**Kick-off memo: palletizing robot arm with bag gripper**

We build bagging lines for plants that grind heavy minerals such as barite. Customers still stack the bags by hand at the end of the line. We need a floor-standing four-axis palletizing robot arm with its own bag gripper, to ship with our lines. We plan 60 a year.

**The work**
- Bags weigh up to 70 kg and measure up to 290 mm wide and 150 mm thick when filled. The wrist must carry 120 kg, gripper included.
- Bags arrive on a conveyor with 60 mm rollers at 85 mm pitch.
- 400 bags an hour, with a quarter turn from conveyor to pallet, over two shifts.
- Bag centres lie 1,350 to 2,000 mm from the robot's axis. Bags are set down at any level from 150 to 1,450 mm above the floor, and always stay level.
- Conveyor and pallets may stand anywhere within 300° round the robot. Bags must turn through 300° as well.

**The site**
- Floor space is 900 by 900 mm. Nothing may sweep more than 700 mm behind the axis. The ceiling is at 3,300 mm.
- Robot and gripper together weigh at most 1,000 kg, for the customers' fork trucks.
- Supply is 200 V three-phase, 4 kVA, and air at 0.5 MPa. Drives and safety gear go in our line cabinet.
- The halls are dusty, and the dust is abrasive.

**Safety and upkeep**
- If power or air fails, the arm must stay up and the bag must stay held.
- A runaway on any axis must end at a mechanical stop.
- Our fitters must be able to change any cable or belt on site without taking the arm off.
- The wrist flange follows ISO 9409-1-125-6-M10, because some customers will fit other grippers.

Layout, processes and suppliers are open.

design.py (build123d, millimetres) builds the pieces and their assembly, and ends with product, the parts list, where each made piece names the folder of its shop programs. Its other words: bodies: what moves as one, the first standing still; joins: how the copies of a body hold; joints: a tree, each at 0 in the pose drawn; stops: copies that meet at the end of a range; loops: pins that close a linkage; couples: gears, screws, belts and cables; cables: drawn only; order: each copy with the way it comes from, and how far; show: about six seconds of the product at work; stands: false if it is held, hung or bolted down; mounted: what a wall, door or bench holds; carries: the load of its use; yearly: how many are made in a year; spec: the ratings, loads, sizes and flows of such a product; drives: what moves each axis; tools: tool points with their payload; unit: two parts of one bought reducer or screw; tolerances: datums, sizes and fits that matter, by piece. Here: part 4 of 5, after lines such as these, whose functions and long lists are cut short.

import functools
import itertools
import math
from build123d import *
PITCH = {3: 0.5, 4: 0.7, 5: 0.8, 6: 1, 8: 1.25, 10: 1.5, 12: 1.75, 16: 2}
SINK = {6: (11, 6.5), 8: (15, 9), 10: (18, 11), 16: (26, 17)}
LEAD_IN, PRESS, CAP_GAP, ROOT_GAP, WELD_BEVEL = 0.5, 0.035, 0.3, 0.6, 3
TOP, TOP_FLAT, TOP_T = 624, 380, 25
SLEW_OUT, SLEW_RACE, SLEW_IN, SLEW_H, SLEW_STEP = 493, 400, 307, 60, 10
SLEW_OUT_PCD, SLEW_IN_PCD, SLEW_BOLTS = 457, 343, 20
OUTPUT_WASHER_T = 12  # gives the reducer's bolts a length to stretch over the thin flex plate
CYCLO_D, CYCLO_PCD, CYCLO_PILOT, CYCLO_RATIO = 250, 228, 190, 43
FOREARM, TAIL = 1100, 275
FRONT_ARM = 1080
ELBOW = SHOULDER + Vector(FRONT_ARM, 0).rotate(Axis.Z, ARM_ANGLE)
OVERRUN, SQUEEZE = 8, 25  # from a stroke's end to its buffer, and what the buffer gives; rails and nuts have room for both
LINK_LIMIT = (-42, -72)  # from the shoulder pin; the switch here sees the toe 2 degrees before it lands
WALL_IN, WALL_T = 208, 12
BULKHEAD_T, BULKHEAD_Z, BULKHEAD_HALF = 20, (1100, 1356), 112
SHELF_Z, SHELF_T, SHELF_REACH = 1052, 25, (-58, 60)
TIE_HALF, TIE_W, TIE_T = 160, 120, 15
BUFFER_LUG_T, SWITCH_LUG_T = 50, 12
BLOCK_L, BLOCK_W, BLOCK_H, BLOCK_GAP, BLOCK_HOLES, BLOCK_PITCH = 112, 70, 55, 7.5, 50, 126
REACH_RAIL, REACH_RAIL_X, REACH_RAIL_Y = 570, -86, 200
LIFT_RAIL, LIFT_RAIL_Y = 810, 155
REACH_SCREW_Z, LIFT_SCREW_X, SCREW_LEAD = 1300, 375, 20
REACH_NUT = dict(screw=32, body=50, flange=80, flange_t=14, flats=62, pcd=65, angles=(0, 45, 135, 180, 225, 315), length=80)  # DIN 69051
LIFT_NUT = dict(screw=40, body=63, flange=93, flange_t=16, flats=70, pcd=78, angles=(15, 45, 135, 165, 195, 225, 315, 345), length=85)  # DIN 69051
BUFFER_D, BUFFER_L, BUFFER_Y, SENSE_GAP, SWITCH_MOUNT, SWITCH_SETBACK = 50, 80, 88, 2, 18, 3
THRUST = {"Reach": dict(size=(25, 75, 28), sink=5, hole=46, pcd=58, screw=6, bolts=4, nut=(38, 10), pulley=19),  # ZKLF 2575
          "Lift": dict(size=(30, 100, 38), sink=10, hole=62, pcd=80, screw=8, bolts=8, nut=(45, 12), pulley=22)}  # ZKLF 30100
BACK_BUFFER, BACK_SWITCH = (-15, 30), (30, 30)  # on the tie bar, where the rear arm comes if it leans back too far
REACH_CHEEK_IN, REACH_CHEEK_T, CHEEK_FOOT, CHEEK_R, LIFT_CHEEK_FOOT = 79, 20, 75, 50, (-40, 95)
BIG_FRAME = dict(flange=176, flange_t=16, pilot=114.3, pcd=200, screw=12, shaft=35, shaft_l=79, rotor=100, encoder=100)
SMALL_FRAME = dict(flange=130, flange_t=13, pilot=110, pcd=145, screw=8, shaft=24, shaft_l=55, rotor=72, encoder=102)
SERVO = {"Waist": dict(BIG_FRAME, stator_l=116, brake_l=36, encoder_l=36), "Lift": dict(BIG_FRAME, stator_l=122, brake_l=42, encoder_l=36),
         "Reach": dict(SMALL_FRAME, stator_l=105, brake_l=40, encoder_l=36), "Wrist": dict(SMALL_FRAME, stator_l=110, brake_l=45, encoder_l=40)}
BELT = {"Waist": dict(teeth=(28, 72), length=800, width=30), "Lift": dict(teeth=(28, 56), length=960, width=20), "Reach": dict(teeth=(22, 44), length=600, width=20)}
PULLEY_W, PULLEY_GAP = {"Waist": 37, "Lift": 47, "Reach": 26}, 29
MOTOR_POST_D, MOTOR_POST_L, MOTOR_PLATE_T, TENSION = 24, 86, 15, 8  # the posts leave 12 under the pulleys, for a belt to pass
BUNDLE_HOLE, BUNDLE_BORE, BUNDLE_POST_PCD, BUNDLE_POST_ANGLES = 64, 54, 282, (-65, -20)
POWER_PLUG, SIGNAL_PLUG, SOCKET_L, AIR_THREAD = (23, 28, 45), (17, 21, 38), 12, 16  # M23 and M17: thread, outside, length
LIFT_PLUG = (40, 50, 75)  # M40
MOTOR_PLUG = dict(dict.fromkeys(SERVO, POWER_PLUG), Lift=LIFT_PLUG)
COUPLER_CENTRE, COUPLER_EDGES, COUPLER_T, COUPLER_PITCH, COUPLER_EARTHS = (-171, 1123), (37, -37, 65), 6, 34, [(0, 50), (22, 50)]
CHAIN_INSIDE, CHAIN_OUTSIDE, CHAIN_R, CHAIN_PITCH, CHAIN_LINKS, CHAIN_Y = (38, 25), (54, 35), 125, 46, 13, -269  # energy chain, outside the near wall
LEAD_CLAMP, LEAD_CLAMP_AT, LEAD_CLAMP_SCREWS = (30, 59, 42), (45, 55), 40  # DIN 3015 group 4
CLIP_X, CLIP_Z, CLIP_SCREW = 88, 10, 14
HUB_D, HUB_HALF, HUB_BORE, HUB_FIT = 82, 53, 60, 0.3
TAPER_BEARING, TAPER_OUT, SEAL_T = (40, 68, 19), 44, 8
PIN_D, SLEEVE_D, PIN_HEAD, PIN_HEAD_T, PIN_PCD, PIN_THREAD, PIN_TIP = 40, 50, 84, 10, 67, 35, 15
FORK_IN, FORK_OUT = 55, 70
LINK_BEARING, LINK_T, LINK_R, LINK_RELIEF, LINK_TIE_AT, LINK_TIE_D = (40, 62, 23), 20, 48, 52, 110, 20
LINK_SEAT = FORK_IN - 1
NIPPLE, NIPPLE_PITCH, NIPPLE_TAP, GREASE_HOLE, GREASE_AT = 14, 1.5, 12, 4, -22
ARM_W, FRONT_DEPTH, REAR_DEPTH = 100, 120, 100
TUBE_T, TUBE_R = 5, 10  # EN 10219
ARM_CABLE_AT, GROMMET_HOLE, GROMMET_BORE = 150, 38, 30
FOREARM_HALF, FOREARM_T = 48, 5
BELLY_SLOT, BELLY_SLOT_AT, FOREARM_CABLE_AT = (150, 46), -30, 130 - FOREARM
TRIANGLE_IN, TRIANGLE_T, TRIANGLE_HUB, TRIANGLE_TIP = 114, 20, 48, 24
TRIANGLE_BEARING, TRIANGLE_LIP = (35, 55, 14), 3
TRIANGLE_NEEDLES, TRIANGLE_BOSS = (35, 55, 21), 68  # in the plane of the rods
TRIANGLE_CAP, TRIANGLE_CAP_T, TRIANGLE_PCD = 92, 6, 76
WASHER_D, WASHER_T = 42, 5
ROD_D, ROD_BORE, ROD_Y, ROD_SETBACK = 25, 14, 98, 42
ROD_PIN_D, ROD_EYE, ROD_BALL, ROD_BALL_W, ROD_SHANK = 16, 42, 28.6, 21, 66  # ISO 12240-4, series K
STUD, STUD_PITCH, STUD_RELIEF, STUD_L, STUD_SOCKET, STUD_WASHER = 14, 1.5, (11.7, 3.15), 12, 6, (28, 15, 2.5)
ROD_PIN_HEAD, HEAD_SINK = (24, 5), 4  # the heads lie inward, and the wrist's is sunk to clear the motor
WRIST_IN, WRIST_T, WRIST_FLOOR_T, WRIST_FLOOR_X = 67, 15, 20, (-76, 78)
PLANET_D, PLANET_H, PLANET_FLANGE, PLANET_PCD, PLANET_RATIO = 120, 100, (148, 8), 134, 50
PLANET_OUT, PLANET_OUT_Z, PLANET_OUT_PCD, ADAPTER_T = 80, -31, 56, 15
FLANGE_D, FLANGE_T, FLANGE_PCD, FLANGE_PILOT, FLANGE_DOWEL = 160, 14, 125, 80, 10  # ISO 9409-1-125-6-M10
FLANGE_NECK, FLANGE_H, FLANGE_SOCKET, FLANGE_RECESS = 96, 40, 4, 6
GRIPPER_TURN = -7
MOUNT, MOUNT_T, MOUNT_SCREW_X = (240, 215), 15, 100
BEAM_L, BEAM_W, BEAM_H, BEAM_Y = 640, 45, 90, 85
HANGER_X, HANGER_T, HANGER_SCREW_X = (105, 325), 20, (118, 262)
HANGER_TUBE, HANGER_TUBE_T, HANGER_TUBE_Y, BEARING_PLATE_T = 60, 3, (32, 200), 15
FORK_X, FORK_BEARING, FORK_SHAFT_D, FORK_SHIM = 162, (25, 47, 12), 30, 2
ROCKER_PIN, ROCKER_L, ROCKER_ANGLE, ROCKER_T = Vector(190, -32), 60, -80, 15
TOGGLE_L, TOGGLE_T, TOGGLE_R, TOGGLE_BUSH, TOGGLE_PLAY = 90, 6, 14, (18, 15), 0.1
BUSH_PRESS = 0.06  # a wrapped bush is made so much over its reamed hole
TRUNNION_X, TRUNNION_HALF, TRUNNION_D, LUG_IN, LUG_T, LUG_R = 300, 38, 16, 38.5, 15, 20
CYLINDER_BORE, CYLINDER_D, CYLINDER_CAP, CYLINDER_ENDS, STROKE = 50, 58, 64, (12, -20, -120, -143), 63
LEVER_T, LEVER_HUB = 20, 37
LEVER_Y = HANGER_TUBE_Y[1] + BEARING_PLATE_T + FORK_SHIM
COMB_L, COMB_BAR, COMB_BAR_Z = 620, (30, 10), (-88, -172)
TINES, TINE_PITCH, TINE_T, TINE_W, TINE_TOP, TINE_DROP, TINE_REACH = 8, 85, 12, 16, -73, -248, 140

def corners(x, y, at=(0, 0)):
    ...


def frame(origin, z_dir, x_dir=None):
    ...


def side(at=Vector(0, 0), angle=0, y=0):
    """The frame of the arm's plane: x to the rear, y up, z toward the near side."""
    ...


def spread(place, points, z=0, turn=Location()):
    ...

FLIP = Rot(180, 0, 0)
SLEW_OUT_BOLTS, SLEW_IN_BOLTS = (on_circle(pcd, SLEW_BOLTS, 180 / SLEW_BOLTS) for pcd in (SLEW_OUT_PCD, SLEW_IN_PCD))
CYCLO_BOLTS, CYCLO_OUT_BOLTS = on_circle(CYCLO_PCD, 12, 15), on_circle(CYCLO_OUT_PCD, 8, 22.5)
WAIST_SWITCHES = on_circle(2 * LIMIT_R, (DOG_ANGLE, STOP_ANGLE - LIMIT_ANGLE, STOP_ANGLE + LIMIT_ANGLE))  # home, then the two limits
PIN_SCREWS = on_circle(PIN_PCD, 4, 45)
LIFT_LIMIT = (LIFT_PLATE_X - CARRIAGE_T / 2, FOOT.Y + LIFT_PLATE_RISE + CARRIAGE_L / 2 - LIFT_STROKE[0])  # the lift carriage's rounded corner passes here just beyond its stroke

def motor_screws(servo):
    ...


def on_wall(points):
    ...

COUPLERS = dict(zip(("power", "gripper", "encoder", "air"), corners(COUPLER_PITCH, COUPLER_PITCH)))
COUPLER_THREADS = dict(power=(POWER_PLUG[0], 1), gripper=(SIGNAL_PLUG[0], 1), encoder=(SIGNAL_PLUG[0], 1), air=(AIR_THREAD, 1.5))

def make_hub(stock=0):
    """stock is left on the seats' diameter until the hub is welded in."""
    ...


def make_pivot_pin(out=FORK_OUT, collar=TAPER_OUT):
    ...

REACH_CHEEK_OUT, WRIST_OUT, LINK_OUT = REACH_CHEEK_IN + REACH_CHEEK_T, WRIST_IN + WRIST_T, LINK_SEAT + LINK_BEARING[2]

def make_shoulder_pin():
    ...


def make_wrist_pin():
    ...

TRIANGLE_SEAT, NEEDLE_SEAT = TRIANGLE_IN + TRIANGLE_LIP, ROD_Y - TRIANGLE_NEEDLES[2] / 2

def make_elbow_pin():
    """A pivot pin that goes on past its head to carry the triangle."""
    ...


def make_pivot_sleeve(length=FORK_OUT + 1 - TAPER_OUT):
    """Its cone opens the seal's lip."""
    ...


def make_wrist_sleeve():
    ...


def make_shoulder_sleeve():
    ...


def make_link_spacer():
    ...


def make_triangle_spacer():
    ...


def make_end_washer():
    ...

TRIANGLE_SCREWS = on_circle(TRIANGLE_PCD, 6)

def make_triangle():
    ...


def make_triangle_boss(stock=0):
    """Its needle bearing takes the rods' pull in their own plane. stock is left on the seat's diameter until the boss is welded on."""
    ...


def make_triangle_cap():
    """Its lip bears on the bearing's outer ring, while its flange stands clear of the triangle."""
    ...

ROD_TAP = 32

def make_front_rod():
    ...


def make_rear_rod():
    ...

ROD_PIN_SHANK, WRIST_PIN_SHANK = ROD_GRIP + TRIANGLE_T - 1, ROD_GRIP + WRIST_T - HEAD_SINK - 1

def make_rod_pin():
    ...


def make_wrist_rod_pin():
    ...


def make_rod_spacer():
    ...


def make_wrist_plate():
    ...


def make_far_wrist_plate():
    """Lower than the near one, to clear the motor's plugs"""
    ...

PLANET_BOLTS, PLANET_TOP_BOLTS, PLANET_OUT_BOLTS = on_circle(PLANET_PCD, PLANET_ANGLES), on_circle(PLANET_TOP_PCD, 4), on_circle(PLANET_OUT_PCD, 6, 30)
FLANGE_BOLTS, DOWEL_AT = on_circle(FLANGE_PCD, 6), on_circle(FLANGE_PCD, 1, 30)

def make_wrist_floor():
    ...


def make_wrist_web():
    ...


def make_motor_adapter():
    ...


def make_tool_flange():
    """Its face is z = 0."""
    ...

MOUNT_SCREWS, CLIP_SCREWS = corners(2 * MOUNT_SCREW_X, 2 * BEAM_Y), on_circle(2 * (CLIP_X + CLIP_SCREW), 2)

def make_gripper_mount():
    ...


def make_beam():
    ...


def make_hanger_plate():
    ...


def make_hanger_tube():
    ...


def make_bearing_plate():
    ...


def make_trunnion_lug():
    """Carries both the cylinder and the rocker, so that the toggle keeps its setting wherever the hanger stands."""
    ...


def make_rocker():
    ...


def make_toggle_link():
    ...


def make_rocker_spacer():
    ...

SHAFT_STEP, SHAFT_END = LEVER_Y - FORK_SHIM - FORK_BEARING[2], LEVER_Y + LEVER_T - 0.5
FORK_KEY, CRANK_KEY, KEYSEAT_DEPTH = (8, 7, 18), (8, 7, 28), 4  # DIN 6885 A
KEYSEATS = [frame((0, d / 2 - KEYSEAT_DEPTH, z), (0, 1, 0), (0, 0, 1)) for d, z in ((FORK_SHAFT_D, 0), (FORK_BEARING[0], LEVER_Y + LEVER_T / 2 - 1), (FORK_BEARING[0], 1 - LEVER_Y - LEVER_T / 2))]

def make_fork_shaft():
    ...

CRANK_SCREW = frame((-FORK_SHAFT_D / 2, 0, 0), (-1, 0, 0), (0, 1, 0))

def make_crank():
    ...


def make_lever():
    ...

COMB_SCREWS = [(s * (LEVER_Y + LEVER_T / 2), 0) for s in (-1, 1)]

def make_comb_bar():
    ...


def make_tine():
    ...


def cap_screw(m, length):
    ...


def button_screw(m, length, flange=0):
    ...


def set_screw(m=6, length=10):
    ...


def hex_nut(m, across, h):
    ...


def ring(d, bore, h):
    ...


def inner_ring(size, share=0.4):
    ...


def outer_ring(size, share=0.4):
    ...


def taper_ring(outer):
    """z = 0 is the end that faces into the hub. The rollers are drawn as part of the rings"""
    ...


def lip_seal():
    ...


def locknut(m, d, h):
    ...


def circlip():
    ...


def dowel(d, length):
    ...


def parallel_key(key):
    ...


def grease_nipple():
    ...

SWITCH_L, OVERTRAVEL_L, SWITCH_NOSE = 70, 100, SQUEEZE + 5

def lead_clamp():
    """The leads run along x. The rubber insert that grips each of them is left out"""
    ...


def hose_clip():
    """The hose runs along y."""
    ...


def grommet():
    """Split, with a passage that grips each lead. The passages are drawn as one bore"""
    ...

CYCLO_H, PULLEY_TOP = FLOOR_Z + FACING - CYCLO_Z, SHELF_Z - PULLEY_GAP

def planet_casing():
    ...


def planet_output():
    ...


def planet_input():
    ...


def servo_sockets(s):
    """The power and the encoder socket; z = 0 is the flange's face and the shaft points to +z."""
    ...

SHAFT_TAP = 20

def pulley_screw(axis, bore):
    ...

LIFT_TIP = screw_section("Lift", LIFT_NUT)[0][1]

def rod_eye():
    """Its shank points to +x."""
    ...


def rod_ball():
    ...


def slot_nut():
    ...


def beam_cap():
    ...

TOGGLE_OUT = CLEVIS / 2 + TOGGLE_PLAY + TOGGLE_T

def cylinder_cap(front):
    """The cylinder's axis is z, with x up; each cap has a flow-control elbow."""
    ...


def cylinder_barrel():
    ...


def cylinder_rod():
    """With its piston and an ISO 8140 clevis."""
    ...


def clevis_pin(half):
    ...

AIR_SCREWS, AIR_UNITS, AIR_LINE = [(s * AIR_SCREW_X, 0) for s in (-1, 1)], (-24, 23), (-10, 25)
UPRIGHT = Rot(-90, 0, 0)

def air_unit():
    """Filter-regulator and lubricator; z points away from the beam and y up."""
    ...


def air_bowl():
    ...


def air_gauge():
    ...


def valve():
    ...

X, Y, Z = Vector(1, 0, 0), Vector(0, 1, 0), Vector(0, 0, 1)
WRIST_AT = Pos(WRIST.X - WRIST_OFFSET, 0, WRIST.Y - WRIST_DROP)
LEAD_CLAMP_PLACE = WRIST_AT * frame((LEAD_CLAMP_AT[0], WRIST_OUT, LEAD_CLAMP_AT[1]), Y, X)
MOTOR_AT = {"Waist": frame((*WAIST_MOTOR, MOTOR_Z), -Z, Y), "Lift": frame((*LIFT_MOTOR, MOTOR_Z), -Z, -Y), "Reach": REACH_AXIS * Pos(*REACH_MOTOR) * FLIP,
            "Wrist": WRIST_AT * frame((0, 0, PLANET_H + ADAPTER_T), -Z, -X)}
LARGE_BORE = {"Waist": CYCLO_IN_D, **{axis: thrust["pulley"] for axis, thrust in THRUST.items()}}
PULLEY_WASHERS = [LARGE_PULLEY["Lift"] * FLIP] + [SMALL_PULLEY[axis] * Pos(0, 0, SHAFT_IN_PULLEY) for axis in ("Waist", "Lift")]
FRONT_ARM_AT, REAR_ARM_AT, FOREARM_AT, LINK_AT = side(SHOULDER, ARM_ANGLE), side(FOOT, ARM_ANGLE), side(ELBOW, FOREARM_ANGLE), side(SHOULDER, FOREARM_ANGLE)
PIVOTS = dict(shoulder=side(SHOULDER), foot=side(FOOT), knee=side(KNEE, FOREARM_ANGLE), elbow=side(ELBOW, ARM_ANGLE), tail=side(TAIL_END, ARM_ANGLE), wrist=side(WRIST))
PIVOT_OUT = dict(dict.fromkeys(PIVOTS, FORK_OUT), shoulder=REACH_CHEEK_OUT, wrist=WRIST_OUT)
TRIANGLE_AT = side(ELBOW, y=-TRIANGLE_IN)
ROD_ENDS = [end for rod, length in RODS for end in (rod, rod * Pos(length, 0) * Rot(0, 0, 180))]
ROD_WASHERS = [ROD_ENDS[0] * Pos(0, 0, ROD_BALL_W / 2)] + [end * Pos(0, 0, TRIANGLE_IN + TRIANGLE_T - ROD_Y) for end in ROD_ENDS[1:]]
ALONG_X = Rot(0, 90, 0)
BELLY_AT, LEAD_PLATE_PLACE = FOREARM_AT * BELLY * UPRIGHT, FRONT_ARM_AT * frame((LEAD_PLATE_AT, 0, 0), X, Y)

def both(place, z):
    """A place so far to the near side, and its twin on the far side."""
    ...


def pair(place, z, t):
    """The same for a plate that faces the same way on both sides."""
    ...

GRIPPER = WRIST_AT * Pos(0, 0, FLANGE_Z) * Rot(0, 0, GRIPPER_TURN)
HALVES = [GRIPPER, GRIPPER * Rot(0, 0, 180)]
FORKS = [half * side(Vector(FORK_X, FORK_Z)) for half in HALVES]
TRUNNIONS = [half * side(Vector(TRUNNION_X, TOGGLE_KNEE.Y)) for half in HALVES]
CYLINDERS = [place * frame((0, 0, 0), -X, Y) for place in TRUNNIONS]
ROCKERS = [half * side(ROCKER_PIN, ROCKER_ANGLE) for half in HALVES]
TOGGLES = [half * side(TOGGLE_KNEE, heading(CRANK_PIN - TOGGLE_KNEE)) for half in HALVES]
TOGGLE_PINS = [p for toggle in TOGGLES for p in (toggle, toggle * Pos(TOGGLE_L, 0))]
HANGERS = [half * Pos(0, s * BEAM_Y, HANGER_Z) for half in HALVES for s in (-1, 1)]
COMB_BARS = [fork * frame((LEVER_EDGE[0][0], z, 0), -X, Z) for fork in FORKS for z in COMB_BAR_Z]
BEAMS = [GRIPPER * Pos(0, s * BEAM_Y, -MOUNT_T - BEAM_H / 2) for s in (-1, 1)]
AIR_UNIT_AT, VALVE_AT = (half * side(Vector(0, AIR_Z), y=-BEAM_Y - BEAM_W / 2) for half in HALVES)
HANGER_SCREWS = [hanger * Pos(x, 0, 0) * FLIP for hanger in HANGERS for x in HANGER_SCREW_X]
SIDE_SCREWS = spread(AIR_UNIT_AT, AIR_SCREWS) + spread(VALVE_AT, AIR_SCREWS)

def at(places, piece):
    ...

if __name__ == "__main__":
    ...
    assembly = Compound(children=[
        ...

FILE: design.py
        *at([FRONT_ARM_AT * Pos(ARM_CABLE_AT, 0, ARM_W / 2), FOREARM_AT * FLIP * Pos(FOREARM_CABLE_AT, 0, FOREARM_HALF), LEAD_PLATE_PLACE * Pos(0, 0, TUBE_T)], grommet()),  # Grommet
        *at(PIVOTS.values(), make_hub()),  # Hub
        *at([p for pivot in PIVOTS.values() for p in both(pivot, TAPER_OUT - TAPER_BEARING[2])], taper_ring(False)),  # Taper bearing cone
        *at([p for pivot in PIVOTS.values() for p in both(pivot, TAPER_OUT - TAPER_BEARING[2])], taper_ring(True)),  # Taper bearing cup
        *at([p * FLIP for pivot in PIVOTS.values() for p in both(pivot, HUB_HALF)], lip_seal()),  # Lip seal
        PIVOTS["shoulder"] * make_shoulder_pin(),  # Shoulder pin-1
        *at([PIVOTS[name] for name in ("foot", "knee", "tail")], make_pivot_pin()),  # Pivot pin
        PIVOTS["elbow"] * make_elbow_pin(),  # Elbow pin-1
        PIVOTS["wrist"] * make_wrist_pin(),  # Wrist pin-1
        *at([p for name, pivot in PIVOTS.items() for p in spread(pivot, PIN_SCREWS, PIVOT_OUT[name] + PIN_HEAD_T - SINK[6][1])], cap_screw(6, 16)),  # Pin screw with thread lock
        PIVOTS["shoulder"] * FLIP * Pos(0, 0, LINK_OUT) * make_shoulder_sleeve(),  # Shoulder sleeve-1
        *at([PIVOTS[name] * FLIP * Pos(0, 0, TAPER_OUT) for name in ("foot", "knee", "elbow", "tail")], make_pivot_sleeve()),  # Pivot sleeve
        PIVOTS["wrist"] * FLIP * Pos(0, 0, TAPER_OUT) * make_wrist_sleeve(),  # Wrist sleeve-1
        *at([pivot * FLIP * Pos(0, 0, PIVOT_OUT[name] + 1) for name, pivot in PIVOTS.items()], locknut(PIN_THREAD, 52, 9)),  # Pivot locknut
        *at([pivot * FLIP * Pos(0, 0, PIVOT_OUT[name] + PIN_TIP) for name, pivot in PIVOTS.items()], grease_nipple()),  # Grease nipple
        *at(both(PIVOTS["shoulder"], TAPER_OUT), make_link_spacer()),  # Link spacer
        *at(both(PIVOTS["shoulder"], LINK_SEAT), inner_ring(LINK_BEARING)),  # Link bearing inner
        *at(both(PIVOTS["shoulder"], LINK_SEAT), outer_ring(LINK_BEARING)),  # Link bearing outer
        TRIANGLE_AT * make_triangle(),  # Triangle-1
        side(ELBOW, y=-NEEDLE_SEAT) * make_triangle_boss(),  # Triangle boss-1
        side(ELBOW, y=-NEEDLE_SEAT) * inner_ring(TRIANGLE_NEEDLES),  # Boss bearing inner-1
        side(ELBOW, y=-NEEDLE_SEAT) * outer_ring(TRIANGLE_NEEDLES),  # Boss bearing outer-1
        side(ELBOW, y=-NEEDLE_SEAT - TRIANGLE_NEEDLES[2]) * make_triangle_spacer(),  # Triangle spacer-1
        TRIANGLE_AT * Pos(0, 0, TRIANGLE_LIP) * inner_ring(TRIANGLE_BEARING),  # Triangle bearing inner-1
        TRIANGLE_AT * Pos(0, 0, TRIANGLE_LIP) * outer_ring(TRIANGLE_BEARING),  # Triangle bearing outer-1
        TRIANGLE_AT * Pos(0, 0, TRIANGLE_T + CAP_GAP) * make_triangle_cap(),  # Triangle cap-1
        *at(spread(TRIANGLE_AT, TRIANGLE_SCREWS, TRIANGLE_T + CAP_GAP + TRIANGLE_CAP_T), button_screw(6, 20)),  # Cap screw
        *at([side(ELBOW, y=-TRIANGLE_SEAT - TRIANGLE_BEARING[2])] + [p for fork in FORKS for p in both(fork, LEVER_Y + LEVER_T)] + PULLEY_WASHERS, make_end_washer()),  # End washer
        *at([side(ELBOW, y=-TRIANGLE_SEAT - TRIANGLE_BEARING[2] - WASHER_T)] + [p for fork in FORKS for p in both(fork, LEVER_Y + LEVER_T + WASHER_T)], cap_screw(8, 20)),  # End screw with thread lock
        *at([p * Pos(0, 0, WASHER_T) for p in PULLEY_WASHERS], button_screw(8, 20)),  # Pulley screw with thread lock
        ROD_ENDS[0] * Pos(ROD_SETBACK, 0) * ALONG_X * make_front_rod(),  # Front rod-1
        ROD_ENDS[2] * Pos(ROD_SETBACK, 0) * ALONG_X * make_rear_rod(),  # Rear rod-1
        *at(ROD_ENDS, rod_eye()),  # Rod end
        *at(ROD_ENDS, rod_ball()),  # Rod end inner
        *at([end * Pos(ROD_SETBACK - 8, 0) * ALONG_X for end in ROD_ENDS], hex_nut(16, 24, 8)),  # Rod nut
        *at([ROD_ENDS[0] * FLIP * Pos(0, 0, ROD_BALL_W / 2)] + [end * Pos(0, 0, ROD_BALL_W / 2) for end in ROD_ENDS[1:]], make_rod_spacer()),  # Rod spacer
        ROD_ENDS[0] * FLIP * Pos(0, 0, ROD_Y - WRIST_IN - HEAD_SINK) * make_wrist_rod_pin(),  # Wrist rod pin-1
        *at([end * FLIP * Pos(0, 0, ROD_BALL_W / 2) for end in ROD_ENDS[1:]], make_rod_pin()),  # Rod pin
        *at(ROD_WASHERS, ring(*STUD_WASHER)),  # Rod pin washer
        *at([p * Pos(0, 0, STUD_WASHER[2]) for p in ROD_WASHERS], hex_nut(STUD, 21, 7)),  # Rod pin nut with thread lock

        PIVOTS["wrist"] * Pos(0, 0, WRIST_IN) * make_wrist_plate(),  # Wrist plate-1
        PIVOTS["wrist"] * Pos(0, 0, -WRIST_OUT) * make_far_wrist_plate(),  # Far wrist plate-1
        LEAD_CLAMP_PLACE * lead_clamp(),  # Lead clamp-1
        *at(spread(LEAD_CLAMP_PLACE, [(0, s * LEAD_CLAMP_SCREWS / 2) for s in (-1, 1)], LEAD_CLAMP[2]), cap_screw(6, 50)),  # Clamp screw
        WRIST_AT * make_wrist_floor(),  # Wrist floor-1
        WRIST_AT * frame((WRIST_FLOOR_X[0], 0, WRIST_FLOOR_T), X, Z) * make_wrist_web(),  # Wrist web-1
        WRIST_AT * planet_casing(),  # Wrist reducer casing-1
        WRIST_AT * Rot(0, 0, GRIPPER_TURN) * planet_output(),  # Wrist reducer output-1
        WRIST_AT * planet_input(),  # Wrist reducer input-1
        *at(spread(WRIST_AT, PLANET_BOLTS, -PLANET_FLANGE[1], FLIP), cap_screw(6, 25)),  # Wrist reducer bolt
        WRIST_AT * Pos(0, 0, PLANET_H) * make_motor_adapter(),  # Motor adapter-1
        *at(spread(WRIST_AT, PLANET_TOP_BOLTS, PLANET_H + ADAPTER_T - 4 - SINK[6][1]), cap_screw(6, 16)),  # Adapter screw with thread lock
        *at(spread(MOTOR_AT["Wrist"], motor_screws(SMALL_FRAME), -SMALL_FRAME["flange_t"], FLIP), cap_screw(8, 25)),  # Wrist motor bolt
        GRIPPER * make_tool_flange(),  # Tool flange-1
        *at(spread(GRIPPER, PLANET_OUT_BOLTS, FLANGE_RECESS + SINK[8][1], FLIP), cap_screw(8, 35)),  # Flange bolt
        GRIPPER * Pos(*DOWEL_AT[0], -8) * dowel(FLANGE_DOWEL, 20),  # Dowel-1

        GRIPPER * make_gripper_mount(),  # Gripper mount-1
        *at(spread(GRIPPER, FLANGE_BOLTS, -MOUNT_T, FLIP), cap_screw(10, 25)),  # Mount bolt
        *at([half * Pos(CLIP_X, 0) for half in HALVES], hose_clip()),  # Hose clip
        *at(spread(GRIPPER, CLIP_SCREWS, 1.5), button_screw(5, 10)),  # Clip screw with thread lock
        *at(BEAMS, make_beam()),  # Beam
        *at([beam * frame((s * BEAM_L / 2, 0, 0), X * s, Y) for beam in BEAMS for s in (-1, 1)], beam_cap()),  # Beam cap
        *at(spread(GRIPPER, MOUNT_SCREWS, -MOUNT_T) + HANGER_SCREWS + SIDE_SCREWS, slot_nut()),  # Slot nut
        *at(spread(GRIPPER, MOUNT_SCREWS), cap_screw(8, 25)),  # Beam bolt
        *at(HANGERS, make_hanger_plate()),  # Hanger plate
        *at([p * Pos(0, 0, HANGER_T) for p in HANGER_SCREWS], cap_screw(8, 30)),  # Hanger bolt
        *at([p for fork in FORKS for p in both(fork, HANGER_TUBE_Y[0])], make_hanger_tube()),  # Hanger tube
        *at([p for fork in FORKS for p in both(fork, HANGER_TUBE_Y[1])], make_bearing_plate()),  # Bearing plate
        *at([p for place in TRUNNIONS for p in pair(place, LUG_IN, LUG_T)], make_trunnion_lug()),  # Trunnion lug
        *at([p for fork in FORKS for p in both(fork, SHAFT_STEP)], inner_ring(FORK_BEARING, 0.32)),  # Fork bearing inner
        *at([p for fork in FORKS for p in both(fork, SHAFT_STEP)], outer_ring(FORK_BEARING, 0.32)),  # Fork bearing outer
        *at([p for fork in FORKS for p in both(fork, LEVER_Y - FORK_SHIM)], ring(31, FORK_BEARING[0] + 0.1, FORK_SHIM)),  # Support ring
        *at(FORKS, make_fork_shaft()),  # Fork shaft
        *at([fork * place for fork in FORKS for place in KEYSEATS[1:]], parallel_key(FORK_KEY)),  # Key
        *at([fork * KEYSEATS[0] for fork in FORKS], parallel_key(CRANK_KEY)),  # Crank key
        *at(FORKS, make_crank()),  # Crank
        *at([fork * CRANK_SCREW * Pos(0, 0, 10) for fork in FORKS], set_screw()),  # Set screw with thread lock
        *at([p for fork in FORKS for p in pair(fork, LEVER_Y, LEVER_T)], make_lever()),  # Lever
        *at(COMB_BARS, make_comb_bar()),  # Comb bar
        *at([fork * Pos(0, 0, (k - (TINES - 1) / 2) * TINE_PITCH) for fork in FORKS for k in range(TINES)], make_tine()),  # Tine
        *at([p for bar in COMB_BARS for p in spread(bar, COMB_SCREWS, COMB_BAR[1])], cap_screw(8, 25)),  # Comb bolt
        *at(CYLINDERS, cylinder_cap(True)),  # Cylinder head
        *at(CYLINDERS, cylinder_barrel()),  # Cylinder barrel
        *at(CYLINDERS, cylinder_cap(False)),  # Cylinder cap
        *at(CYLINDERS, cylinder_rod()),  # Piston rod
        *at([p * Pos(0, 0, -ROCKER_T / 2) for p in ROCKERS], make_rocker()),  # Rocker
        *at([p for rocker in ROCKERS for p in both(rocker, ROCKER_T / 2 + 0.5)], make_rocker_spacer()),  # Rocker spacer
        *at([p for toggle in TOGGLES for p in both(toggle, TOGGLE_OUT - TOGGLE_T)], make_toggle_link()),  # Toggle link

        *at([p for rocker, pin in zip(ROCKERS, TOGGLE_PINS[1::2]) for p in spread(rocker, [(0, 0), (ROCKER_L, 0)], -ROCKER_T / 2) + both(pin, 0)], ring(TOGGLE_BUSH[0] + BUSH_PRESS, ROD_PIN_D + 0.04, TOGGLE_BUSH[1])),  # Toggle bush
        *at([p * Pos(0, 0, TOGGLE_OUT) for p in TOGGLE_PINS], clevis_pin(TOGGLE_OUT)),  # Clevis pin
        *at([p * Pos(0, 0, LUG_IN + LUG_T) for p in ROCKERS], clevis_pin(LUG_IN + LUG_T)),  # Rocker pin
        *at([p * Pos(0, 0, -half - 1.15) for places, half in ((TOGGLE_PINS, TOGGLE_OUT), (ROCKERS, LUG_IN + LUG_T)) for p in places], circlip()),  # Circlip
        AIR_UNIT_AT * air_unit(),  # Air unit-1
        *at([AIR_UNIT_AT * Pos(x, AIR_LINE[0] - 19, AIR_LINE[1]) * UPRIGHT for x in AIR_UNITS], air_bowl()),  # Air bowl
        AIR_UNIT_AT * Pos(AIR_UNITS[0], AIR_LINE[0], 2 * AIR_LINE[1] - 5) * air_gauge(),  # Air gauge-1
        VALVE_AT * valve(),  # Valve-1
        *at([p * Pos(0, 0, 5) for p in SIDE_SCREWS], cap_screw(8, 16)),  # Air bolt with thread lock
    ])


# ---------------------------------------------------------------- product

def n(name, *numbers):
    """Names of copies: n("Hub", 2, 3), n("Hub", range(1, 4)); the first if no number is given."""
    return [f"{name}-{k}" for number in numbers or (1,) for k in (number if isinstance(number, range) else (number,))]


def first(name, count, skip=0):
    return n(name, range(skip + 1, skip + count + 1))


def one(*names):
    return [f"{name}-1" for name in names]


def xyz(v):
    return [round(c, 4) for c in v]


def point(place, x=0, y=0, z=0):
    return xyz((place * Pos(x, y, z)).position)


def way(place, x=0, y=0, z=1):
    return xyz((place * Pos(x, y, z)).position - place.position)


def thread(d, start, end, male=False, pitch=None):
    return {"male": male, "d": d, "pitch": pitch or PITCH[d], "from": list(start), "to": list(end)}


def taps(d, z0, z1, points):
    return [thread(d, (x, y, z0), (x, y, z1)) for x, y in points]


def made(material, finish, *names, **more):
    return {name: {"folder": name.lower().replace(" ", "_"), "material": material, "finish": finish, **more} for name in names}


def bought(name, finish=None, grams=None, material=None, **more):
    return {"bought": name, **{k: v for k, v in dict(finish=finish, grams=grams, material=material).items() if v}, **more}


S235, S355, C45, CRMO, ALU = "mild steel S235", "structural steel S355", "steel C45", "alloy steel 42CrMo4", "aluminium 6061-T6"
GREY, RED, YELLOW, BLACK, DARK, GREEN = "#b0b0a2 paint", "#a8261f paint", "#e3b10c paint", "#1c1d1f paint", "blackened steel", "#2f9c12 plastic"
SERVO_NAME = {"Waist": "AC servo motor 200 V 3 kW 14.3 N m 2000 rpm, 3000 rpm max, with 24 V brake 19.6 N m, thermal protector and absolute encoder",
              "Lift": "AC servo motor 200 V 3.5 kW 16.7 N m 2000 rpm, 3000 rpm max, with 24 V brake 44 N m, thermal protector and absolute encoder",
              "Reach": "AC servo motor 200 V 1.5 kW 7.2 N m 2000 rpm, 3000 rpm max, with 24 V brake 19.6 N m, thermal protector and absolute encoder",
              "Wrist": "AC servo motor 200 V 0.75 kW 3.6 N m 2000 rpm, 3000 rpm max, with 24 V brake 8.5 N m, thermal protector and absolute encoder"}
SERVO_GRAMS = {"Waist": (9800, 4700, 3200, 500), "Lift": (11000, 5500, 5000, 500), "Reach": (5000, 1900, 2000, 400), "Wrist": (4300, 1500, 1900, 400)}
SLEWING, CYCLO = "four-point slewing bearing 307 x 493 x 70, sealed, with an H7 centring bore, counterbored and tapped holes", f"hollow cycloidal reducer {CYCLO_RATIO}:1 with plastic-lined centre tube, 1176 N m rated, 2940 N m peak"
PLANET = f"planetary gearbox {PLANET_RATIO}:1 with crossed-roller flange output and lip seal, 260 N m rated"
ROD_END = "maintenance-free spherical plain rod end ISO 12240-4 K, M16, bore 16, steel on PTFE, 32 kN static"
CHAIN = f"energy chain {CHAIN_INSIDE[0]} x {CHAIN_INSIDE[1]} inside, radius {CHAIN_R}, {CHAIN_LINKS} links with shelf and separators, and two end brackets with strain-relief combs"
CYLINDER, AIR_SET = f"air cylinder {CYLINDER_BORE} bore x {STROKE} stroke with trunnion, clevis and reed switch", "filter-regulator-lubricator G1/4 with gauge"
FASTENERS = {
    "ISO4762 M3x16": ["Board screw"], "ISO4762 M4x12": ["Connector screw"], "ISO4762 M6x8": ["Earth screw"], "ISO4762 M6x16": ["Pin screw with thread lock", "Adapter screw with thread lock", "Tray screw with thread lock"],
    "ISO4762 M6x25": ["Wrist reducer bolt", "Pointer screw"], "ISO4762 M6x40": ["Reach bearing bolt"], "ISO4762 M6x50": ["Clamp screw"], "ISO4762 M8x16": ["Air bolt with thread lock", "Cup screw with thread lock"],
    "ISO4762 M8x20": ["Block screw", "End screw with thread lock"], "ISO4762 M8x25": ["Wrist motor bolt", "Beam bolt", "Comb bolt", "Tie screw with thread lock"],
    "ISO4762 M8x30": ["Nut bolt", "Hanger bolt"], "ISO4762 M8x35": ["Rail screw", "Flange bolt"], "ISO4762 M8x45": ["Reach motor bolt"], "ISO4762 M8x50": ["Lift bearing bolt"],
    "ISO4762 M10x25": ["Reducer casing bolt", "Bracket bolt", "Mount bolt"], "ISO4762 M10x60": ["End support bolt"], "ISO4762 M12x30": ["Motor bolt"], "ISO4762 M12x35": ["Reducer output bolt"],
    "ISO4762 M12x120": ["Post bolt"], "ISO4762 M16x65": ["Outer ring bolt"], "ISO4762 M16x70": ["Inner ring bolt"], "ISO7380 M5x8": ["Door screw", "Panel screw"],
    "ISO7380 M5x10": ["Clip screw with thread lock", "Chain screw with thread lock"], "ISO7380 M5x16": ["Mark screw"],
    "ISO7380 M6x20": ["Cap screw"], "ISO7380 M8x20": ["Flex screw with thread lock", "Pulley screw with thread lock"], "ISO4026 M6x10": ["Set screw with thread lock"],
    "ISO4032 M8": ["Reach motor nut"], "ISO4035 M16": ["Rod nut"], "ISO4035 M12x1": ["Waist switch nut", "Limit switch nut"], "ISO4035 M14x1.5": ["Rod pin nut with thread lock"], "ISO7089 M14": ["Rod pin washer"],
    "ISO7089 M8": ["Reach motor washer"], "ISO7089 M12": ["Post washer"], "ISO2338 10x20": ["Dowel"], "ISO2338 10x30": ["Bracket dowel"], "RIVET 3x2.5": ["Rivet"]}


def plug_thread(size, place=Location(), start=2, male=False):
    return [thread(size[0], point(place, z=start), point(place, z=SOCKET_L), male, 1.5 if size == LIFT_PLUG else 1)]


def servo_pieces(axis):
    s, name, grams = SERVO[axis], SERVO_NAME[axis], SERVO_GRAMS[axis]
    power, encoder = (plug_thread(size, socket, 0, True) for socket, size in zip(servo_sockets(s), (MOTOR_PLUG[axis], SIGNAL_PLUG)))
    tapped = {"threads": taps(8, s["shaft_l"], s["shaft_l"] - SHAFT_TAP, [(0, 0)])} if s["shaft"] == BIG_FRAME["shaft"] else {}
    return {f"{axis} motor stator": bought(name, BLACK, grams[0], threads=power), f"{axis} motor rotor": bought(name, "steel", grams[1], **tapped),
            f"{axis} brake": bought(name, BLACK, grams[2]), f"{axis} encoder": bought(name, "black plastic", grams[3], threads=encoder)}


def belt_pieces(axis):
    b, pieces = BELT[axis], {}
    for name, teeth, bore in zip((f"{axis} motor pulley", f"{axis} pulley"), b["teeth"], (SERVO[axis]["shaft"], LARGE_BORE[axis])):
        hole = pulley_screw(axis, bore)
        pieces[name] = bought(f"HTD 8M pulley, 8 mm pitch, {teeth} teeth, bore {bore} keyed", DARK if teeth < 30 else "aluminium", material="steel" if teeth < 30 else "aluminium",
                              threads=[thread(6, point(hole), point(hole, z=11))])
    return {**pieces, f"{axis} belt": bought(f"toothed belt {b['length']}-8M-{b['width']}, 8 mm pitch", "black rubber", round(b["length"] * b["width"] * 0.0056), "rubber CR")}


def slide_pieces(axis, nut, rail_l, *tapped):
    guide = f"profile rail guide size 35, {rail_l} long, with two blocks that have wipers and grease nipples"
    screw = f"ball screw {nut['screw']} x {SCREW_LEAD} with machined ends and a flanged nut that has wipers and a grease port"
    journal, sink, (d, h) = THRUST[axis]["size"][0], THRUST[axis]["sink"], THRUST[axis]["nut"]
    return {f"{axis} rail": bought(guide, "steel", round(6.3 * rail_l)), f"{axis} block": bought(guide, "steel", 1450, threads=taps(8, BLOCK_H, BLOCK_H - 12, corners(BLOCK_HOLES, BLOCK_HOLES))),
            f"{axis} ball screw": bought(screw, "steel", material="steel", threads=[thread(journal, (0, 0, -sink), (0, 0, -PULLEY_GAP), True, 1.5), *tapped]),
            f"{axis} ball nut": bought(screw, "steel", material="steel"),
            f"{axis} locknut": bought(f"self-locking shaft locknut M{journal} x 1.5, {d} x {h}", DARK, material="steel", threads=[thread(journal, (0, 0, 0), (0, 0, h), pitch=1.5)])}


def bearing_pieces(name, catalogue, grams=0, rings=("inner", "outer")):
    return {f"{name} {ring}": bought(catalogue, "steel", round(grams * share), "steel") for ring, share in zip(rings, (0.45, 0.55))}


def pin_thread(out):
    tip = -out - PIN_TIP
    return [thread(PIN_THREAD, (0, 0, -out), (0, 0, tip), True, 1.5), thread(NIPPLE, (0, 0, tip), (0, 0, tip + NIPPLE_TAP), pitch=NIPPLE_PITCH)]


def switch_thread(d, centre, z0, z1):
    return [thread(d, (*centre, z0), (*centre, z1), pitch=1)]


def stud(m, length):
    return [thread(m, (0, 0, 0), (0, 0, -length), True)]


def rod_pin_thread(shank):
    return [thread(STUD, (0, 0, -shank - STUD_RELIEF[1]), (0, 0, -shank - STUD_L), True, STUD_PITCH)]


def feed_through_thread(size):
    return [thread(size[0], (0, 0, -SOCKET_L), (0, 0, COUPLER_T + SOCKET_L), True, 1)]


def rod_threads(centres):
    length = centres - 2 * ROD_SETBACK
    return taps(16, 0, ROD_TAP, [(0, 0)]) + taps(16, length, length - ROD_TAP, [(0, 0)])


PIECES = {
    **made(S235, GREY, "Base plate", "Column front", "Column back", "Floor plate", "Turntable ring", "Rail bed", "Rail post", "Stop lug", "Cover bracket", "Chain tray",
           "Reach carriage", "Lift carriage", "Lift cheek", "Rod bracket", "Hub", "Front arm tube", "Front cheek", "Rear arm tube", "Rear cheek", "Lower link", "Far lower link", "Forearm side",
           "Far forearm side", "Forearm skin", "Forearm belly", "Triangle", "Triangle boss", "Triangle cap", "Wrist plate", "Far wrist plate", "Wrist floor", "Wrist web", "Buffer lug", "Lead plate", "Buffer pad"),
    **made(S235, GREY, "Side wall", threads=switch_thread(12, on_wall([LIFT_LIMIT])[0], 0, WALL_T)),
    **made(S235, GREY, "Tie bar", threads=switch_thread(SWITCH_MOUNT, BACK_SWITCH, 0, -TIE_T)),
    **made(S235, GREY, "Reach cheek", threads=switch_thread(12, LINK_LIMIT, 0, REACH_CHEEK_T)),
    **made(S235, GREY, "Top plate", threads=[t for centre in WAIST_SWITCHES for t in switch_thread(12, centre, 0, TOP_T)]),
    **made(S235, GREY, "Bulkhead", threads=switch_thread(SWITCH_MOUNT, (-BUFFER_Y, 0), 0, -BULKHEAD_T)),
    **made(S235, GREY, "Shelf", threads=switch_thread(SWITCH_MOUNT, (-BUFFER_Y, 0), 0, -SHELF_T)),
    **made(S235, GREY, "Switch lug", threads=switch_thread(SWITCH_MOUNT, (0, 0), 0, SWITCH_LUG_T)),
    **made(S235, GREY, "Coupling plate", threads=[thread(d, (*COUPLERS[name], 0), (*COUPLERS[name], COUPLER_T), pitch=pitch) for name, (d, pitch) in COUPLER_THREADS.items()]),
    **made(S235, GREY, "Front rod", threads=rod_threads(FOREARM)),
    **made(S235, GREY, "Rear rod", threads=rod_threads(FRONT_ARM)),
    **made("steel DC01", GREY, "Service door", "Side panel"),
    **made("brass C260", "brass", "Rating plate"),
    **made("ABS", GREEN, "Near cover", "Far cover"),
    **made(S235, DARK, "Crush cup", "Zero mark", "Waist motor plate", "Lift motor plate", "Bundle plate", "Motor post", "Crank", "Rocker", "Toggle link", "End shim", "Reach shim", "Lift shim"),
    **made(C45, DARK, "Zero pointer", "End support", "Reach nut bracket", "Lift nut bracket", "Fork shaft", "Rod spacer",
           "Pivot sleeve", "Shoulder sleeve", "Wrist sleeve", "Link spacer", "Triangle spacer", "Link tie", "Rocker spacer"),
    **made(CRMO, GREY, "Pivot pin", "Elbow pin", threads=pin_thread(FORK_OUT)),
    **made(CRMO, GREY, "Shoulder pin", threads=pin_thread(REACH_CHEEK_OUT)),
    **made(CRMO, GREY, "Wrist pin", threads=pin_thread(WRIST_OUT)),
    **made(S355, GREY, "Stop block"),
    **made(S355, DARK, "Bearing shield", "Stop dog", "Flex plate"),
    **made(CRMO, "zinc steel", "Rod pin", threads=rod_pin_thread(ROD_PIN_SHANK)),
    **made(CRMO, "zinc steel", "Wrist rod pin", threads=rod_pin_thread(WRIST_PIN_SHANK)),
    **made(C45, "zinc steel", "Tool flange", "End washer"),
    **made(ALU, "aluminium", "Motor adapter", "Gripper mount"),
    **made("aluminium 6063-T6", "aluminium", "Beam"),
    **made(S235, BLACK, "Hanger plate", "Hanger tube", "Bearing plate", "Trunnion lug"),
    **made(S235, RED, "Lever"),
    **made(S235, YELLOW, "Comb bar", "Tine"),
    **made("FR4", "green plastic", "Signal board"),
    **made(S235, GREY, "Front diaphragm", "Rear diaphragm"),
    **{name: bought(size) for size, names in FASTENERS.items() for name in names},
    **{k: v for axis in SERVO for k, v in servo_pieces(axis).items()},
    **{k: v for axis in BELT for k, v in belt_pieces(axis).items()},
    **slide_pieces("Reach", REACH_NUT, REACH_RAIL),
    **slide_pieces("Lift", LIFT_NUT, LIFT_RAIL, *taps(8, LIFT_TIP, LIFT_TIP + SHAFT_TAP, [(0, 0)])),
    **bearing_pieces("Taper bearing", "taper roller bearing 32008 X, 40 x 68 x 19", 270, ("cone", "cup")),
    **bearing_pieces("Link bearing", "sealed needle roller bearing NA4908-2RS, 40 x 62 x 23", 240),
    **bearing_pieces("Boss bearing", "sealed needle roller bearing NA4907-2RS, 35 x 55 x 21", 180),
    **bearing_pieces("Triangle bearing", "double-row angular contact bearing 3907-2RS, 35 x 55 x 14", 110),
    **bearing_pieces("Reach thrust bearing", "sealed double-row screw support bearing ZKLF2575-2RS with grease port, 25 x 75 x 28"),
    **bearing_pieces("Lift thrust bearing", "sealed double-row screw support bearing ZKLF30100-2RS with grease port, 30 x 100 x 38"),
    **bearing_pieces("End bearing", "sealed ball bearing 6004-2RS, 20 x 42 x 12", 70),
    **bearing_pieces("Fork bearing", "sealed ball bearing 6005-2RS, 25 x 47 x 12", 80),
    "Slewing outer ring": bought(SLEWING, GREY, 26000, "steel"),
    "Slewing inner ring": bought(SLEWING, DARK, 21000, "steel", threads=taps(16, SLEW_H, SLEW_H - 34, SLEW_IN_BOLTS)),
    "Waist reducer casing": bought(CYCLO, DARK, 9500, "steel", threads=taps(10, CYCLO_H, CYCLO_H - 20, CYCLO_BOLTS)),
    "Waist reducer output": bought(CYCLO, "steel", 11500, "steel", threads=taps(12, 0, 22, CYCLO_OUT_BOLTS)),
    "Waist reducer input": bought(CYCLO, "steel", 2500, "steel"),
    "Wrist reducer casing": bought(PLANET, "steel", 3600, "steel", threads=taps(6, PLANET_H, PLANET_H - 14, PLANET_TOP_BOLTS)),
    "Wrist reducer output": bought(PLANET, "steel", 2400, "steel", threads=taps(8, PLANET_OUT_Z, PLANET_OUT_Z + 17, PLANET_OUT_BOLTS)),
    "Wrist reducer input": bought(PLANET, "steel", 400, "steel"),
    "Power plug": bought("M23 power plug, keyed, 6 poles, 30 A", "chrome", 130, threads=plug_thread(POWER_PLUG)),
    "Lift power plug": bought("M40 power plug, keyed, 6 poles, 70 A", "chrome", 420, threads=plug_thread(LIFT_PLUG)),
    "Signal plug": bought("M17 signal plug, keyed, 8 poles", "chrome", 60, threads=plug_thread(SIGNAL_PLUG)),
    "Power feed-through": bought("M23 power feed-through, keyed, 6 poles, 30 A", "chrome", 90, threads=feed_through_thread(POWER_PLUG)),
    "Signal feed-through": bought("M17 signal feed-through, keyed, 8 poles", "chrome", 45, threads=feed_through_thread(SIGNAL_PLUG)),
    "Earth lug": bought("ring lug M6, 6 mm2", "brass", 1.4, "copper"),
    "Bundle bush": bought(f"split rubber bush for eleven cables, {BUNDLE_HOLE} x {MOTOR_PLATE_T}", "black rubber", 25, "rubber EPDM"),
    "Wall bush": bought(f"split rubber bush for five cables, {GROMMET_HOLE} x {WALL_T}", "black rubber", 12, "rubber EPDM"),
    "Energy chain end": bought(CHAIN, "black plastic", 260, "PA6-GF30"),  # each weighs as half of the chain
    "Lead clamp": bought("cable clamp DIN 3015 group 4 with a rubber insert for four leads", "black plastic", 40, "PP"),
    "Hose clip": bought("P-clip for 8 mm tube", "zinc steel", 6, "steel"),
    "Base connector": bought("heavy-duty connector size 24B, keyed, modular insert 70 A", "#8d9296 paint", 350),
    "Air coupling": bought("bulkhead push-in air coupling for 8 mm tube", "chrome", 40, "brass", threads=[thread(16, (0, 0, 0), (0, 0, -16), True, 1.5)]),
    **dict.fromkeys(("Home switch", "Waist limit switch", "Lift limit switch", "Link limit switch"),
                    bought("inductive proximity switch M12, 24 V, 4 mm", "chrome", 45, threads=[thread(12, (0, 0, 0), (0, 0, -SWITCH_L), True, 1)])),
    "Overtravel switch": bought(f"inductive proximity switch 24 V, 8 mm, in a spring-return mount M18 x 1 with {SQUEEZE} mm of give", "chrome", 110,
                                threads=[thread(SWITCH_MOUNT, (0, 0, -SWITCH_NOSE), (0, 0, -OVERTRAVEL_L), True, 1)]),
    "Switch nut": bought("sensor locknut M18 x 1, 24 across flats", "chrome", 7, "brass", threads=switch_thread(SWITCH_MOUNT, (0, 0), 0, 4)),
    "Slide buffer": bought("urethane buffer 50 x 80, 95 Shore A, with M10 stud", "#c98a2b plastic", 220, "TPU", threads=stud(10, 18)),
    "Arm buffer": bought("urethane buffer 50 x 63, 95 Shore A, with M10 stud", "#c98a2b plastic", 180, "TPU", threads=stud(10, 14)),
    "Cover screw": bought("flanged button head screw ISO 7380-2 M6x12, nylon patch", "steel", 5, "steel", threads=[thread(6, (0, 0, 0), (0, 0, -12), True)]),
    "Board spacer": bought("nylon spacer 6 x 3.2 x 6", "white plastic", 0.2, "PA6"),
    "Grommet": bought("split rubber grommet for four leads, 38 x 5", "black rubber", 6, "rubber EPDM"),
    "Slot liner": bought("rubber edge channel for 5 mm sheet", "black rubber", 25, "rubber EPDM"),
    "Grease nipple": bought("grease nipple DIN 71412 A M14 x 1.5", "zinc steel", 18, "steel", threads=[thread(NIPPLE, (0, 0, 0), (0, 0, -8), True, NIPPLE_PITCH)]),
    "Lip seal": bought("shaft seal 50 x 68 x 8 NBR", "black rubber", 20, "rubber NBR"),
    "Pivot locknut": bought("self-locking shaft locknut M35 x 1.5, 52 x 9", DARK, 65, "steel", threads=[thread(PIN_THREAD, (0, 0, 0), (0, 0, 9), pitch=1.5)]),
    "Rod end": bought(ROD_END, "zinc steel", 150, "steel", threads=[thread(16, (26, 0, 0), (ROD_SHANK, 0, 0), True)]),
    "Rod end inner": bought(ROD_END, "steel", 50, "steel"),
    "Circlip": bought("circlip DIN 471 16 x 1", DARK, 1, "spring steel", flexible=True),
    "Key": bought("parallel key DIN 6885 A 8 x 7 x 18", "steel", 6, "steel"),
    "Crank key": bought("parallel key DIN 6885 A 8 x 7 x 28", "steel", 11, "steel"),
    "Support ring": bought("support ring 25 x 31 x 2", "steel", 4, "steel"),
    "Reducer output washer": bought(f"hardened spacer washer 13 x 24 x {OUTPUT_WASHER_T}", DARK, 30, "steel"),
    "Slot nut": bought("T-slot nut M8, slot 10", "zinc steel", 18, "steel", threads=[thread(8, (0, 0, -1), (0, 0, -12.1))]),
    "Beam cap": bought("profile end cap 45 x 90", "black plastic", 16, "PA6"),
    "Cylinder head": bought(CYLINDER, BLACK, 420, "aluminium"),
    "Cylinder barrel": bought(CYLINDER, "aluminium", 200, "aluminium"),
    "Cylinder cap": bought(CYLINDER, BLACK, 250, "aluminium"),
    "Piston rod": bought(CYLINDER, "chrome", 800, "steel"),
    "Clevis pin": bought("hardened clevis pin 16 x 48", "steel", 82, "steel"),
    "Rocker pin": bought("hardened clevis pin 16 x 111", "steel", 180, "steel"),
    "Toggle bush": bought("wrapped plain bearing ISO 3547, steel with PTFE lining, 16 x 18 x 15", "steel", 6, "steel"),
    "Air unit": bought(AIR_SET, BLACK, 480, "aluminium"),
    "Air bowl": bought(AIR_SET, "clear", 25, "PC"),
    "Air gauge": bought(AIR_SET, "white plastic", 50),
    "Valve": bought("5/2 double-solenoid valve G1/4, 24 V 3 W, on a manifold with pressure switch and sensor terminals", BLACK, 330, "aluminium"),
}

PIVOT_PIN = dict(shoulder="Shoulder pin-1", foot="Pivot pin-1", knee="Pivot pin-2", elbow="Elbow pin-1", tail="Pivot pin-3", wrist="Wrist pin-1")
PIVOT_SLEEVE = dict(shoulder="Shoulder sleeve-1", foot="Pivot sleeve-1", knee="Pivot sleeve-2", elbow="Pivot sleeve-3", tail="Pivot sleeve-4", wrist="Wrist sleeve-1")
PIVOT_NO = {name: k for k, name in enumerate(PIVOTS)}


def hub_side(*names):
    return [c for k in map(PIVOT_NO.get, names) for c in n("Hub", k + 1) + first("Taper bearing cup", 2, 2 * k) + first("Lip seal", 2, 2 * k)]


def pin_side(name):
    k = PIVOT_NO[name]
    return [PIVOT_PIN[name], PIVOT_SLEEVE[name], *first("Pin screw with thread lock", 4, 4 * k), *n("Pivot locknut", k + 1), *n("Grease nipple", k + 1), *first("Taper bearing cone", 2, 2 * k)]


def motor(axis):
    return one(f"{axis} motor stator", f"{axis} brake", f"{axis} encoder")


def spindle(axis, k):
    return one(f"{axis} ball screw", f"{axis} pulley", f"{axis} thrust bearing inner", f"{axis} locknut") + n("Set screw with thread lock", 7 - k)


def pulley_keeper(k):
    """The washer and screw under the lift screw's pulley (1), the waist motor's (2) and the lift motor's (3)."""
    return n("End washer", 5 + k) + n("Pulley screw with thread lock", k)


def earth_point(*numbers):
    return n("Earth lug", *numbers) + n("Earth screw", *numbers)


def rod_joint(*numbers):
    return [c for name in ("Rod end inner", "Rod spacer", "Rod pin washer", "Rod pin nut with thread lock") for c in n(name, *numbers)]


def fork_parts(k):
    return (n("Fork shaft", k) + n("Crank", k) + n("Set screw with thread lock", 6 + k) + n("Crank key", k) + first("Toggle bush", 2, 4 * k - 2) + first("Tine", TINES, TINES * (k - 1)) + first("Comb bolt", 4, 4 * k - 4)
            + [c for name in ("Key", "Fork bearing inner", "Support ring", "Lever", "Comb bar") for c in first(name, 2, 2 * k - 2)] + first("End washer", 2, 2 * k - 1) + first("End screw with thread lock", 2, 2 * k - 1))


FRAME = one("Floor plate", "Turntable ring", "Bulkhead", "Shelf", "Tie bar", "Buffer lug", "Switch lug", "Coupling plate") + [c for name in ("Side wall", "Rail bed", "Rail post", "Stop lug") for c in first(name, 2)] + first("Cover bracket", 10)
TURRET_COUNTS = {"Inner ring bolt": SLEW_BOLTS, "Reducer casing bolt": 12, "Cover screw": 10, "Board spacer": 4, "Board screw": 4, "Power plug": 2, "Signal plug": 3, "Motor bolt": 8, "Motor post": 9,
                 "Post washer": 9, "Post bolt": 9, "Reach motor bolt": 4, "Reach motor washer": 4, "Reach motor nut": 4, "Lift belt": 2, "Reach rail": 2, "Lift rail": 2, "Rail screw": 34,
                 "Reach bearing bolt": 4, "Lift bearing bolt": 8, "End support bolt": 2, "Slide buffer": 6, "Tray screw with thread lock": 2, "Chain screw with thread lock": 2,
                 "Overtravel switch": 4, "Switch nut": 4, "Signal feed-through": 2}
GRIPPER_COUNTS = {"Flange bolt": 6, "Mount bolt": 6, "Beam": 2, "Beam cap": 4, "Slot nut": 16, "Beam bolt": 4, "Hanger plate": 4, "Hanger bolt": 8, "Hanger tube": 4, "Bearing plate": 4,
                  "Trunnion lug": 4, "Fork bearing outer": 4, "Air bowl": 2, "Air bolt with thread lock": 4, "Hose clip": 2, "Clip screw with thread lock": 2, "Rocker pin": 2, "Rocker spacer": 4}
HANDS, LINKS = {1: "rear", 2: "front"}, one("Lower link", "Far lower link")
NUT_BOLTS = {"Reach": first("Nut bolt", 6), "Lift": first("Nut bolt", 8, 6)}
BODIES = {
    "pedestal": one("Base plate"),
    "turret": FRAME + [c for name, count in TURRET_COUNTS.items() for c in first(name, count)] + motor("Waist") + motor("Lift") + motor("Reach")
    + one("Slewing inner ring", "Waist reducer casing", "Bearing shield", "Stop dog", "Zero pointer", "Pointer screw", "Near cover", "Far cover", "Signal board", "Waist motor plate",
          "Lift motor plate", "Waist belt", "Reach belt", "Bundle plate", "Bundle bush", "Power feed-through", "Lift power plug", "Reach thrust bearing outer", "Lift thrust bearing outer",
          "End shim", "End support", "End bearing outer", "Lift limit switch", "Limit switch nut", "Wall bush", "Chain tray", "Energy chain end")
    + n("Power plug", 4, 5) + first("Signal plug", 4, 4) + n("Air coupling", 2) + earth_point(2, 3),
    "waist input": one("Waist reducer input", "Waist pulley") + n("Set screw with thread lock", 4),
    **{f"{axis.lower()} rotor": one(f"{axis} motor rotor", f"{axis} motor pulley") + n("Set screw with thread lock", k + 1) + pulley_keeper(k + 2) * (axis != "Reach") for k, axis in enumerate(BELT)},
    "reach screw": spindle("Reach", 1),
    "lift screw": spindle("Lift", 2) + one("End bearing inner") + pulley_keeper(1),
    "reach carriage": one("Reach carriage", "Reach ball nut", "Reach nut bracket", "Reach shim", "Rod bracket", "Link limit switch") + first("Reach cheek", 2) + first("Reach block", 4) + first("Block screw", 16) + NUT_BOLTS["Reach"]
    + first("Bracket bolt", 4) + first("Bracket dowel", 2) + pin_side("shoulder") + first("Link spacer", 2) + first("Link bearing inner", 2) + rod_joint(3) + n("Rod pin", 2)
    + n("Limit switch nut", 2) + n("Energy chain end", 2) + n("Chain screw with thread lock", 3, 4),
    "lift carriage": one("Lift carriage", "Lift ball nut", "Lift nut bracket", "Lift shim") + first("Lift cheek", 2) + first("Lift block", 4) + first("Block screw", 16, 16) + NUT_BOLTS["Lift"]
    + first("Bracket bolt", 4, 4) + first("Bracket dowel", 2, 2) + pin_side("foot"),
    "front arm": one("Front arm tube", "Front diaphragm", "Lead plate", "Buffer pad", "Arm buffer", "Boss bearing inner", "Triangle spacer", "Triangle bearing inner", "End washer", "End screw with thread lock") + first("Front cheek", 2) + n("Grommet", 1, 3)
    + earth_point(4, 5) + hub_side("shoulder") + pin_side("elbow"),
    "rear arm": one("Rear arm tube") + first("Rear cheek", 2) + first("Rear diaphragm", 2) + hub_side("foot", "knee") + pin_side("tail"),
    "lower link": LINKS + first("Link bearing outer", 2) + one("Link tie") + first("Tie screw with thread lock", 2) + pin_side("knee"),
    "forearm": one("Forearm skin", "Forearm belly", "Forearm side", "Far forearm side", "Slot liner") + n("Grommet", 2) + earth_point(6) + hub_side("elbow", "tail", "wrist"),
    "triangle": one("Triangle", "Triangle boss", "Boss bearing outer", "Triangle bearing outer", "Triangle cap") + first("Cap screw", 6) + rod_joint(2, 4) + n("Rod pin", 1, 3),
    "front rod": one("Front rod") + n("Rod end", 1, 2) + n("Rod nut", 1, 2),
    "rear rod": one("Rear rod") + n("Rod end", 3, 4) + n("Rod nut", 3, 4),
    "wrist bracket": one("Wrist plate", "Far wrist plate", "Wrist floor", "Wrist web", "Wrist reducer casing", "Motor adapter", "Wrist rod pin", "Lead clamp") + rod_joint(1) + motor("Wrist")
    + pin_side("wrist") + first("Wrist reducer bolt", 6) + first("Adapter screw with thread lock", 4) + first("Wrist motor bolt", 4) + n("Power plug", 3) + n("Signal plug", 4) + first("Clamp screw", 2),
    "wrist rotor": one("Wrist motor rotor", "Wrist reducer input"),
    "gripper": one("Wrist reducer output", "Tool flange", "Dowel", "Gripper mount", "Air unit", "Air gauge", "Valve") + n("Circlip", 5, 6) + [c for name, count in GRIPPER_COUNTS.items() for c in first(name, count)],
    **{f"{hand} fork": fork_parts(k) for k, hand in HANDS.items()},
    **{f"{hand} cylinder": n("Cylinder head", k) + n("Cylinder barrel", k) + n("Cylinder cap", k) for k, hand in HANDS.items()},
    **{f"{hand} piston": n("Piston rod", k) for k, hand in HANDS.items()},
    **{f"{hand} rocker": n("Rocker", k) + first("Toggle bush", 2, 4 * k - 4) for k, hand in HANDS.items()},
    **{f"{hand} toggle": first("Toggle link", 2, 2 * k - 2) + first("Clevis pin", 2, 2 * k - 2) + first("Circlip", 2, 2 * k - 2) for k, hand in HANDS.items()},
}


def joined(kind, these, those):
    return [[a, b, kind] for a in these for b in those]


def paired(kind, these, those):
    return [[a, b, kind] for a, b in zip(these, those)]


WALLS, POSTS, SIDES, COLUMNS = first("Side wall", 2), first("Rail post", 2), one("Forearm side", "Far forearm side"), one("Column front", "Column back")
JOINS = [  # welds are MIG fillets and butts; the forearm's belly is butt-welded to its skin too, across a root gap, and is listed with the sides only
    *joined("weld", COLUMNS, one("Base plate", "Top plate")), [*COLUMNS, "weld"], *paired("weld", one("Stop block", "Stop dog"), one("Top plate", "Bearing shield")),
    *joined("weld", one("Turntable ring") + WALLS + POSTS, one("Floor plate")), *paired("weld", WALLS, POSTS), *paired("weld", WALLS, first("Rail bed", 2)),
    *joined("weld", one("Bulkhead", "Shelf"), WALLS), *joined("weld", one("Bulkhead"), first("Rail bed", 2)), *joined("weld", one("Shelf", "Tie bar"), POSTS), ["Coupling plate-1", WALLS[0], "weld"],
    *paired("weld", one("Switch lug", "Buffer lug"), first("Rail bed", 2)), *paired("weld", first("Stop lug", 2), POSTS[::-1]), *joined("weld", first("Stop lug", 2), one("Tie bar")),
    *joined("weld", first("Cover bracket", 5), WALLS[:1]), *joined("weld", first("Cover bracket", 5, 5), WALLS[1:]),
    *joined("weld", first("Reach cheek", 2) + one("Rod bracket"), one("Reach carriage")), *joined("weld", first("Lift cheek", 2), one("Lift carriage")),
    *joined("weld", first("Front cheek", 2) + one("Hub", "Front diaphragm", "Lead plate", "Buffer pad"), one("Front arm tube")),
    *joined("weld", first("Rear cheek", 2) + first("Rear diaphragm", 2) + n("Hub", 2, 3), one("Rear arm tube")),
    *joined("weld", one("Forearm skin", "Forearm belly") + n("Hub", 4, 5, 6), SIDES),
    *joined("weld", one("Wrist floor", "Wrist web"), one("Wrist plate", "Far wrist plate")), ["Triangle boss-1", "Triangle-1", "weld"],
    *paired("weld", first("Hanger tube", 4), first("Hanger plate", 4)), *paired("weld", first("Trunnion lug", 4), first("Hanger plate", 4)), *paired("weld", first("Bearing plate", 4), first("Hanger tube", 4)),
    *joined("weld", first("Tine", TINES), n("Comb bar", 1, 2)), *joined("weld", first("Tine", TINES, TINES), n("Comb bar", 3, 4)),
    *[j for k in range(6) for j in joined("press", first("Taper bearing cup", 2, 2 * k) + first("Lip seal", 2, 2 * k), n("Hub", k + 1))],
    *paired("press", first("Link bearing outer", 2) + one("Boss bearing outer"), LINKS + one("Triangle boss")), *paired("press", first("Fork bearing outer", 4), first("Bearing plate", 4)),
    ["End bearing inner-1", "Lift ball screw-1", "press"], *paired("press", first("Bracket dowel", 4), n("Reach nut bracket", 1, 1) + n("Lift nut bracket", 1, 1)),
    *paired("press", first("Toggle bush", 8), [c for k in HANDS for name in ("Rocker", "Crank") for c in n(name, k, k)]),
    *paired("press", one("Bundle bush", "Wall bush"), one("Bundle plate", "Side wall")),
    ["Dowel-1", "Tool flange-1", "press"], *joined("press", n("Beam cap", 1, 2), n("Beam", 1)), *joined("press", n("Beam cap", 3, 4), n("Beam", 2)),
    *paired("snap", first("Circlip", 6), first("Clevis pin", 4) + first("Rocker pin", 2)),
    *paired("snap", first("Grommet", 3) + one("Slot liner"), one("Front arm tube", "Far forearm side", "Lead plate", "Forearm belly")),
]


def hinge(name, on, moves, place, axis=None, **more):
    return {"name": name, "type": "hinge", "on": on, "moves": moves, "at": point(place), "axis": axis or way(place), **more}


def slide(name, on, moves, place, axis, limits):
    return {"name": name, "type": "slide", "on": on, "moves": moves, "at": point(place), "axis": xyz(axis), "range": list(limits)}


def loop(a, b, place):
    return {"between": [a, b], "at": point(place), "axis": way(place)}
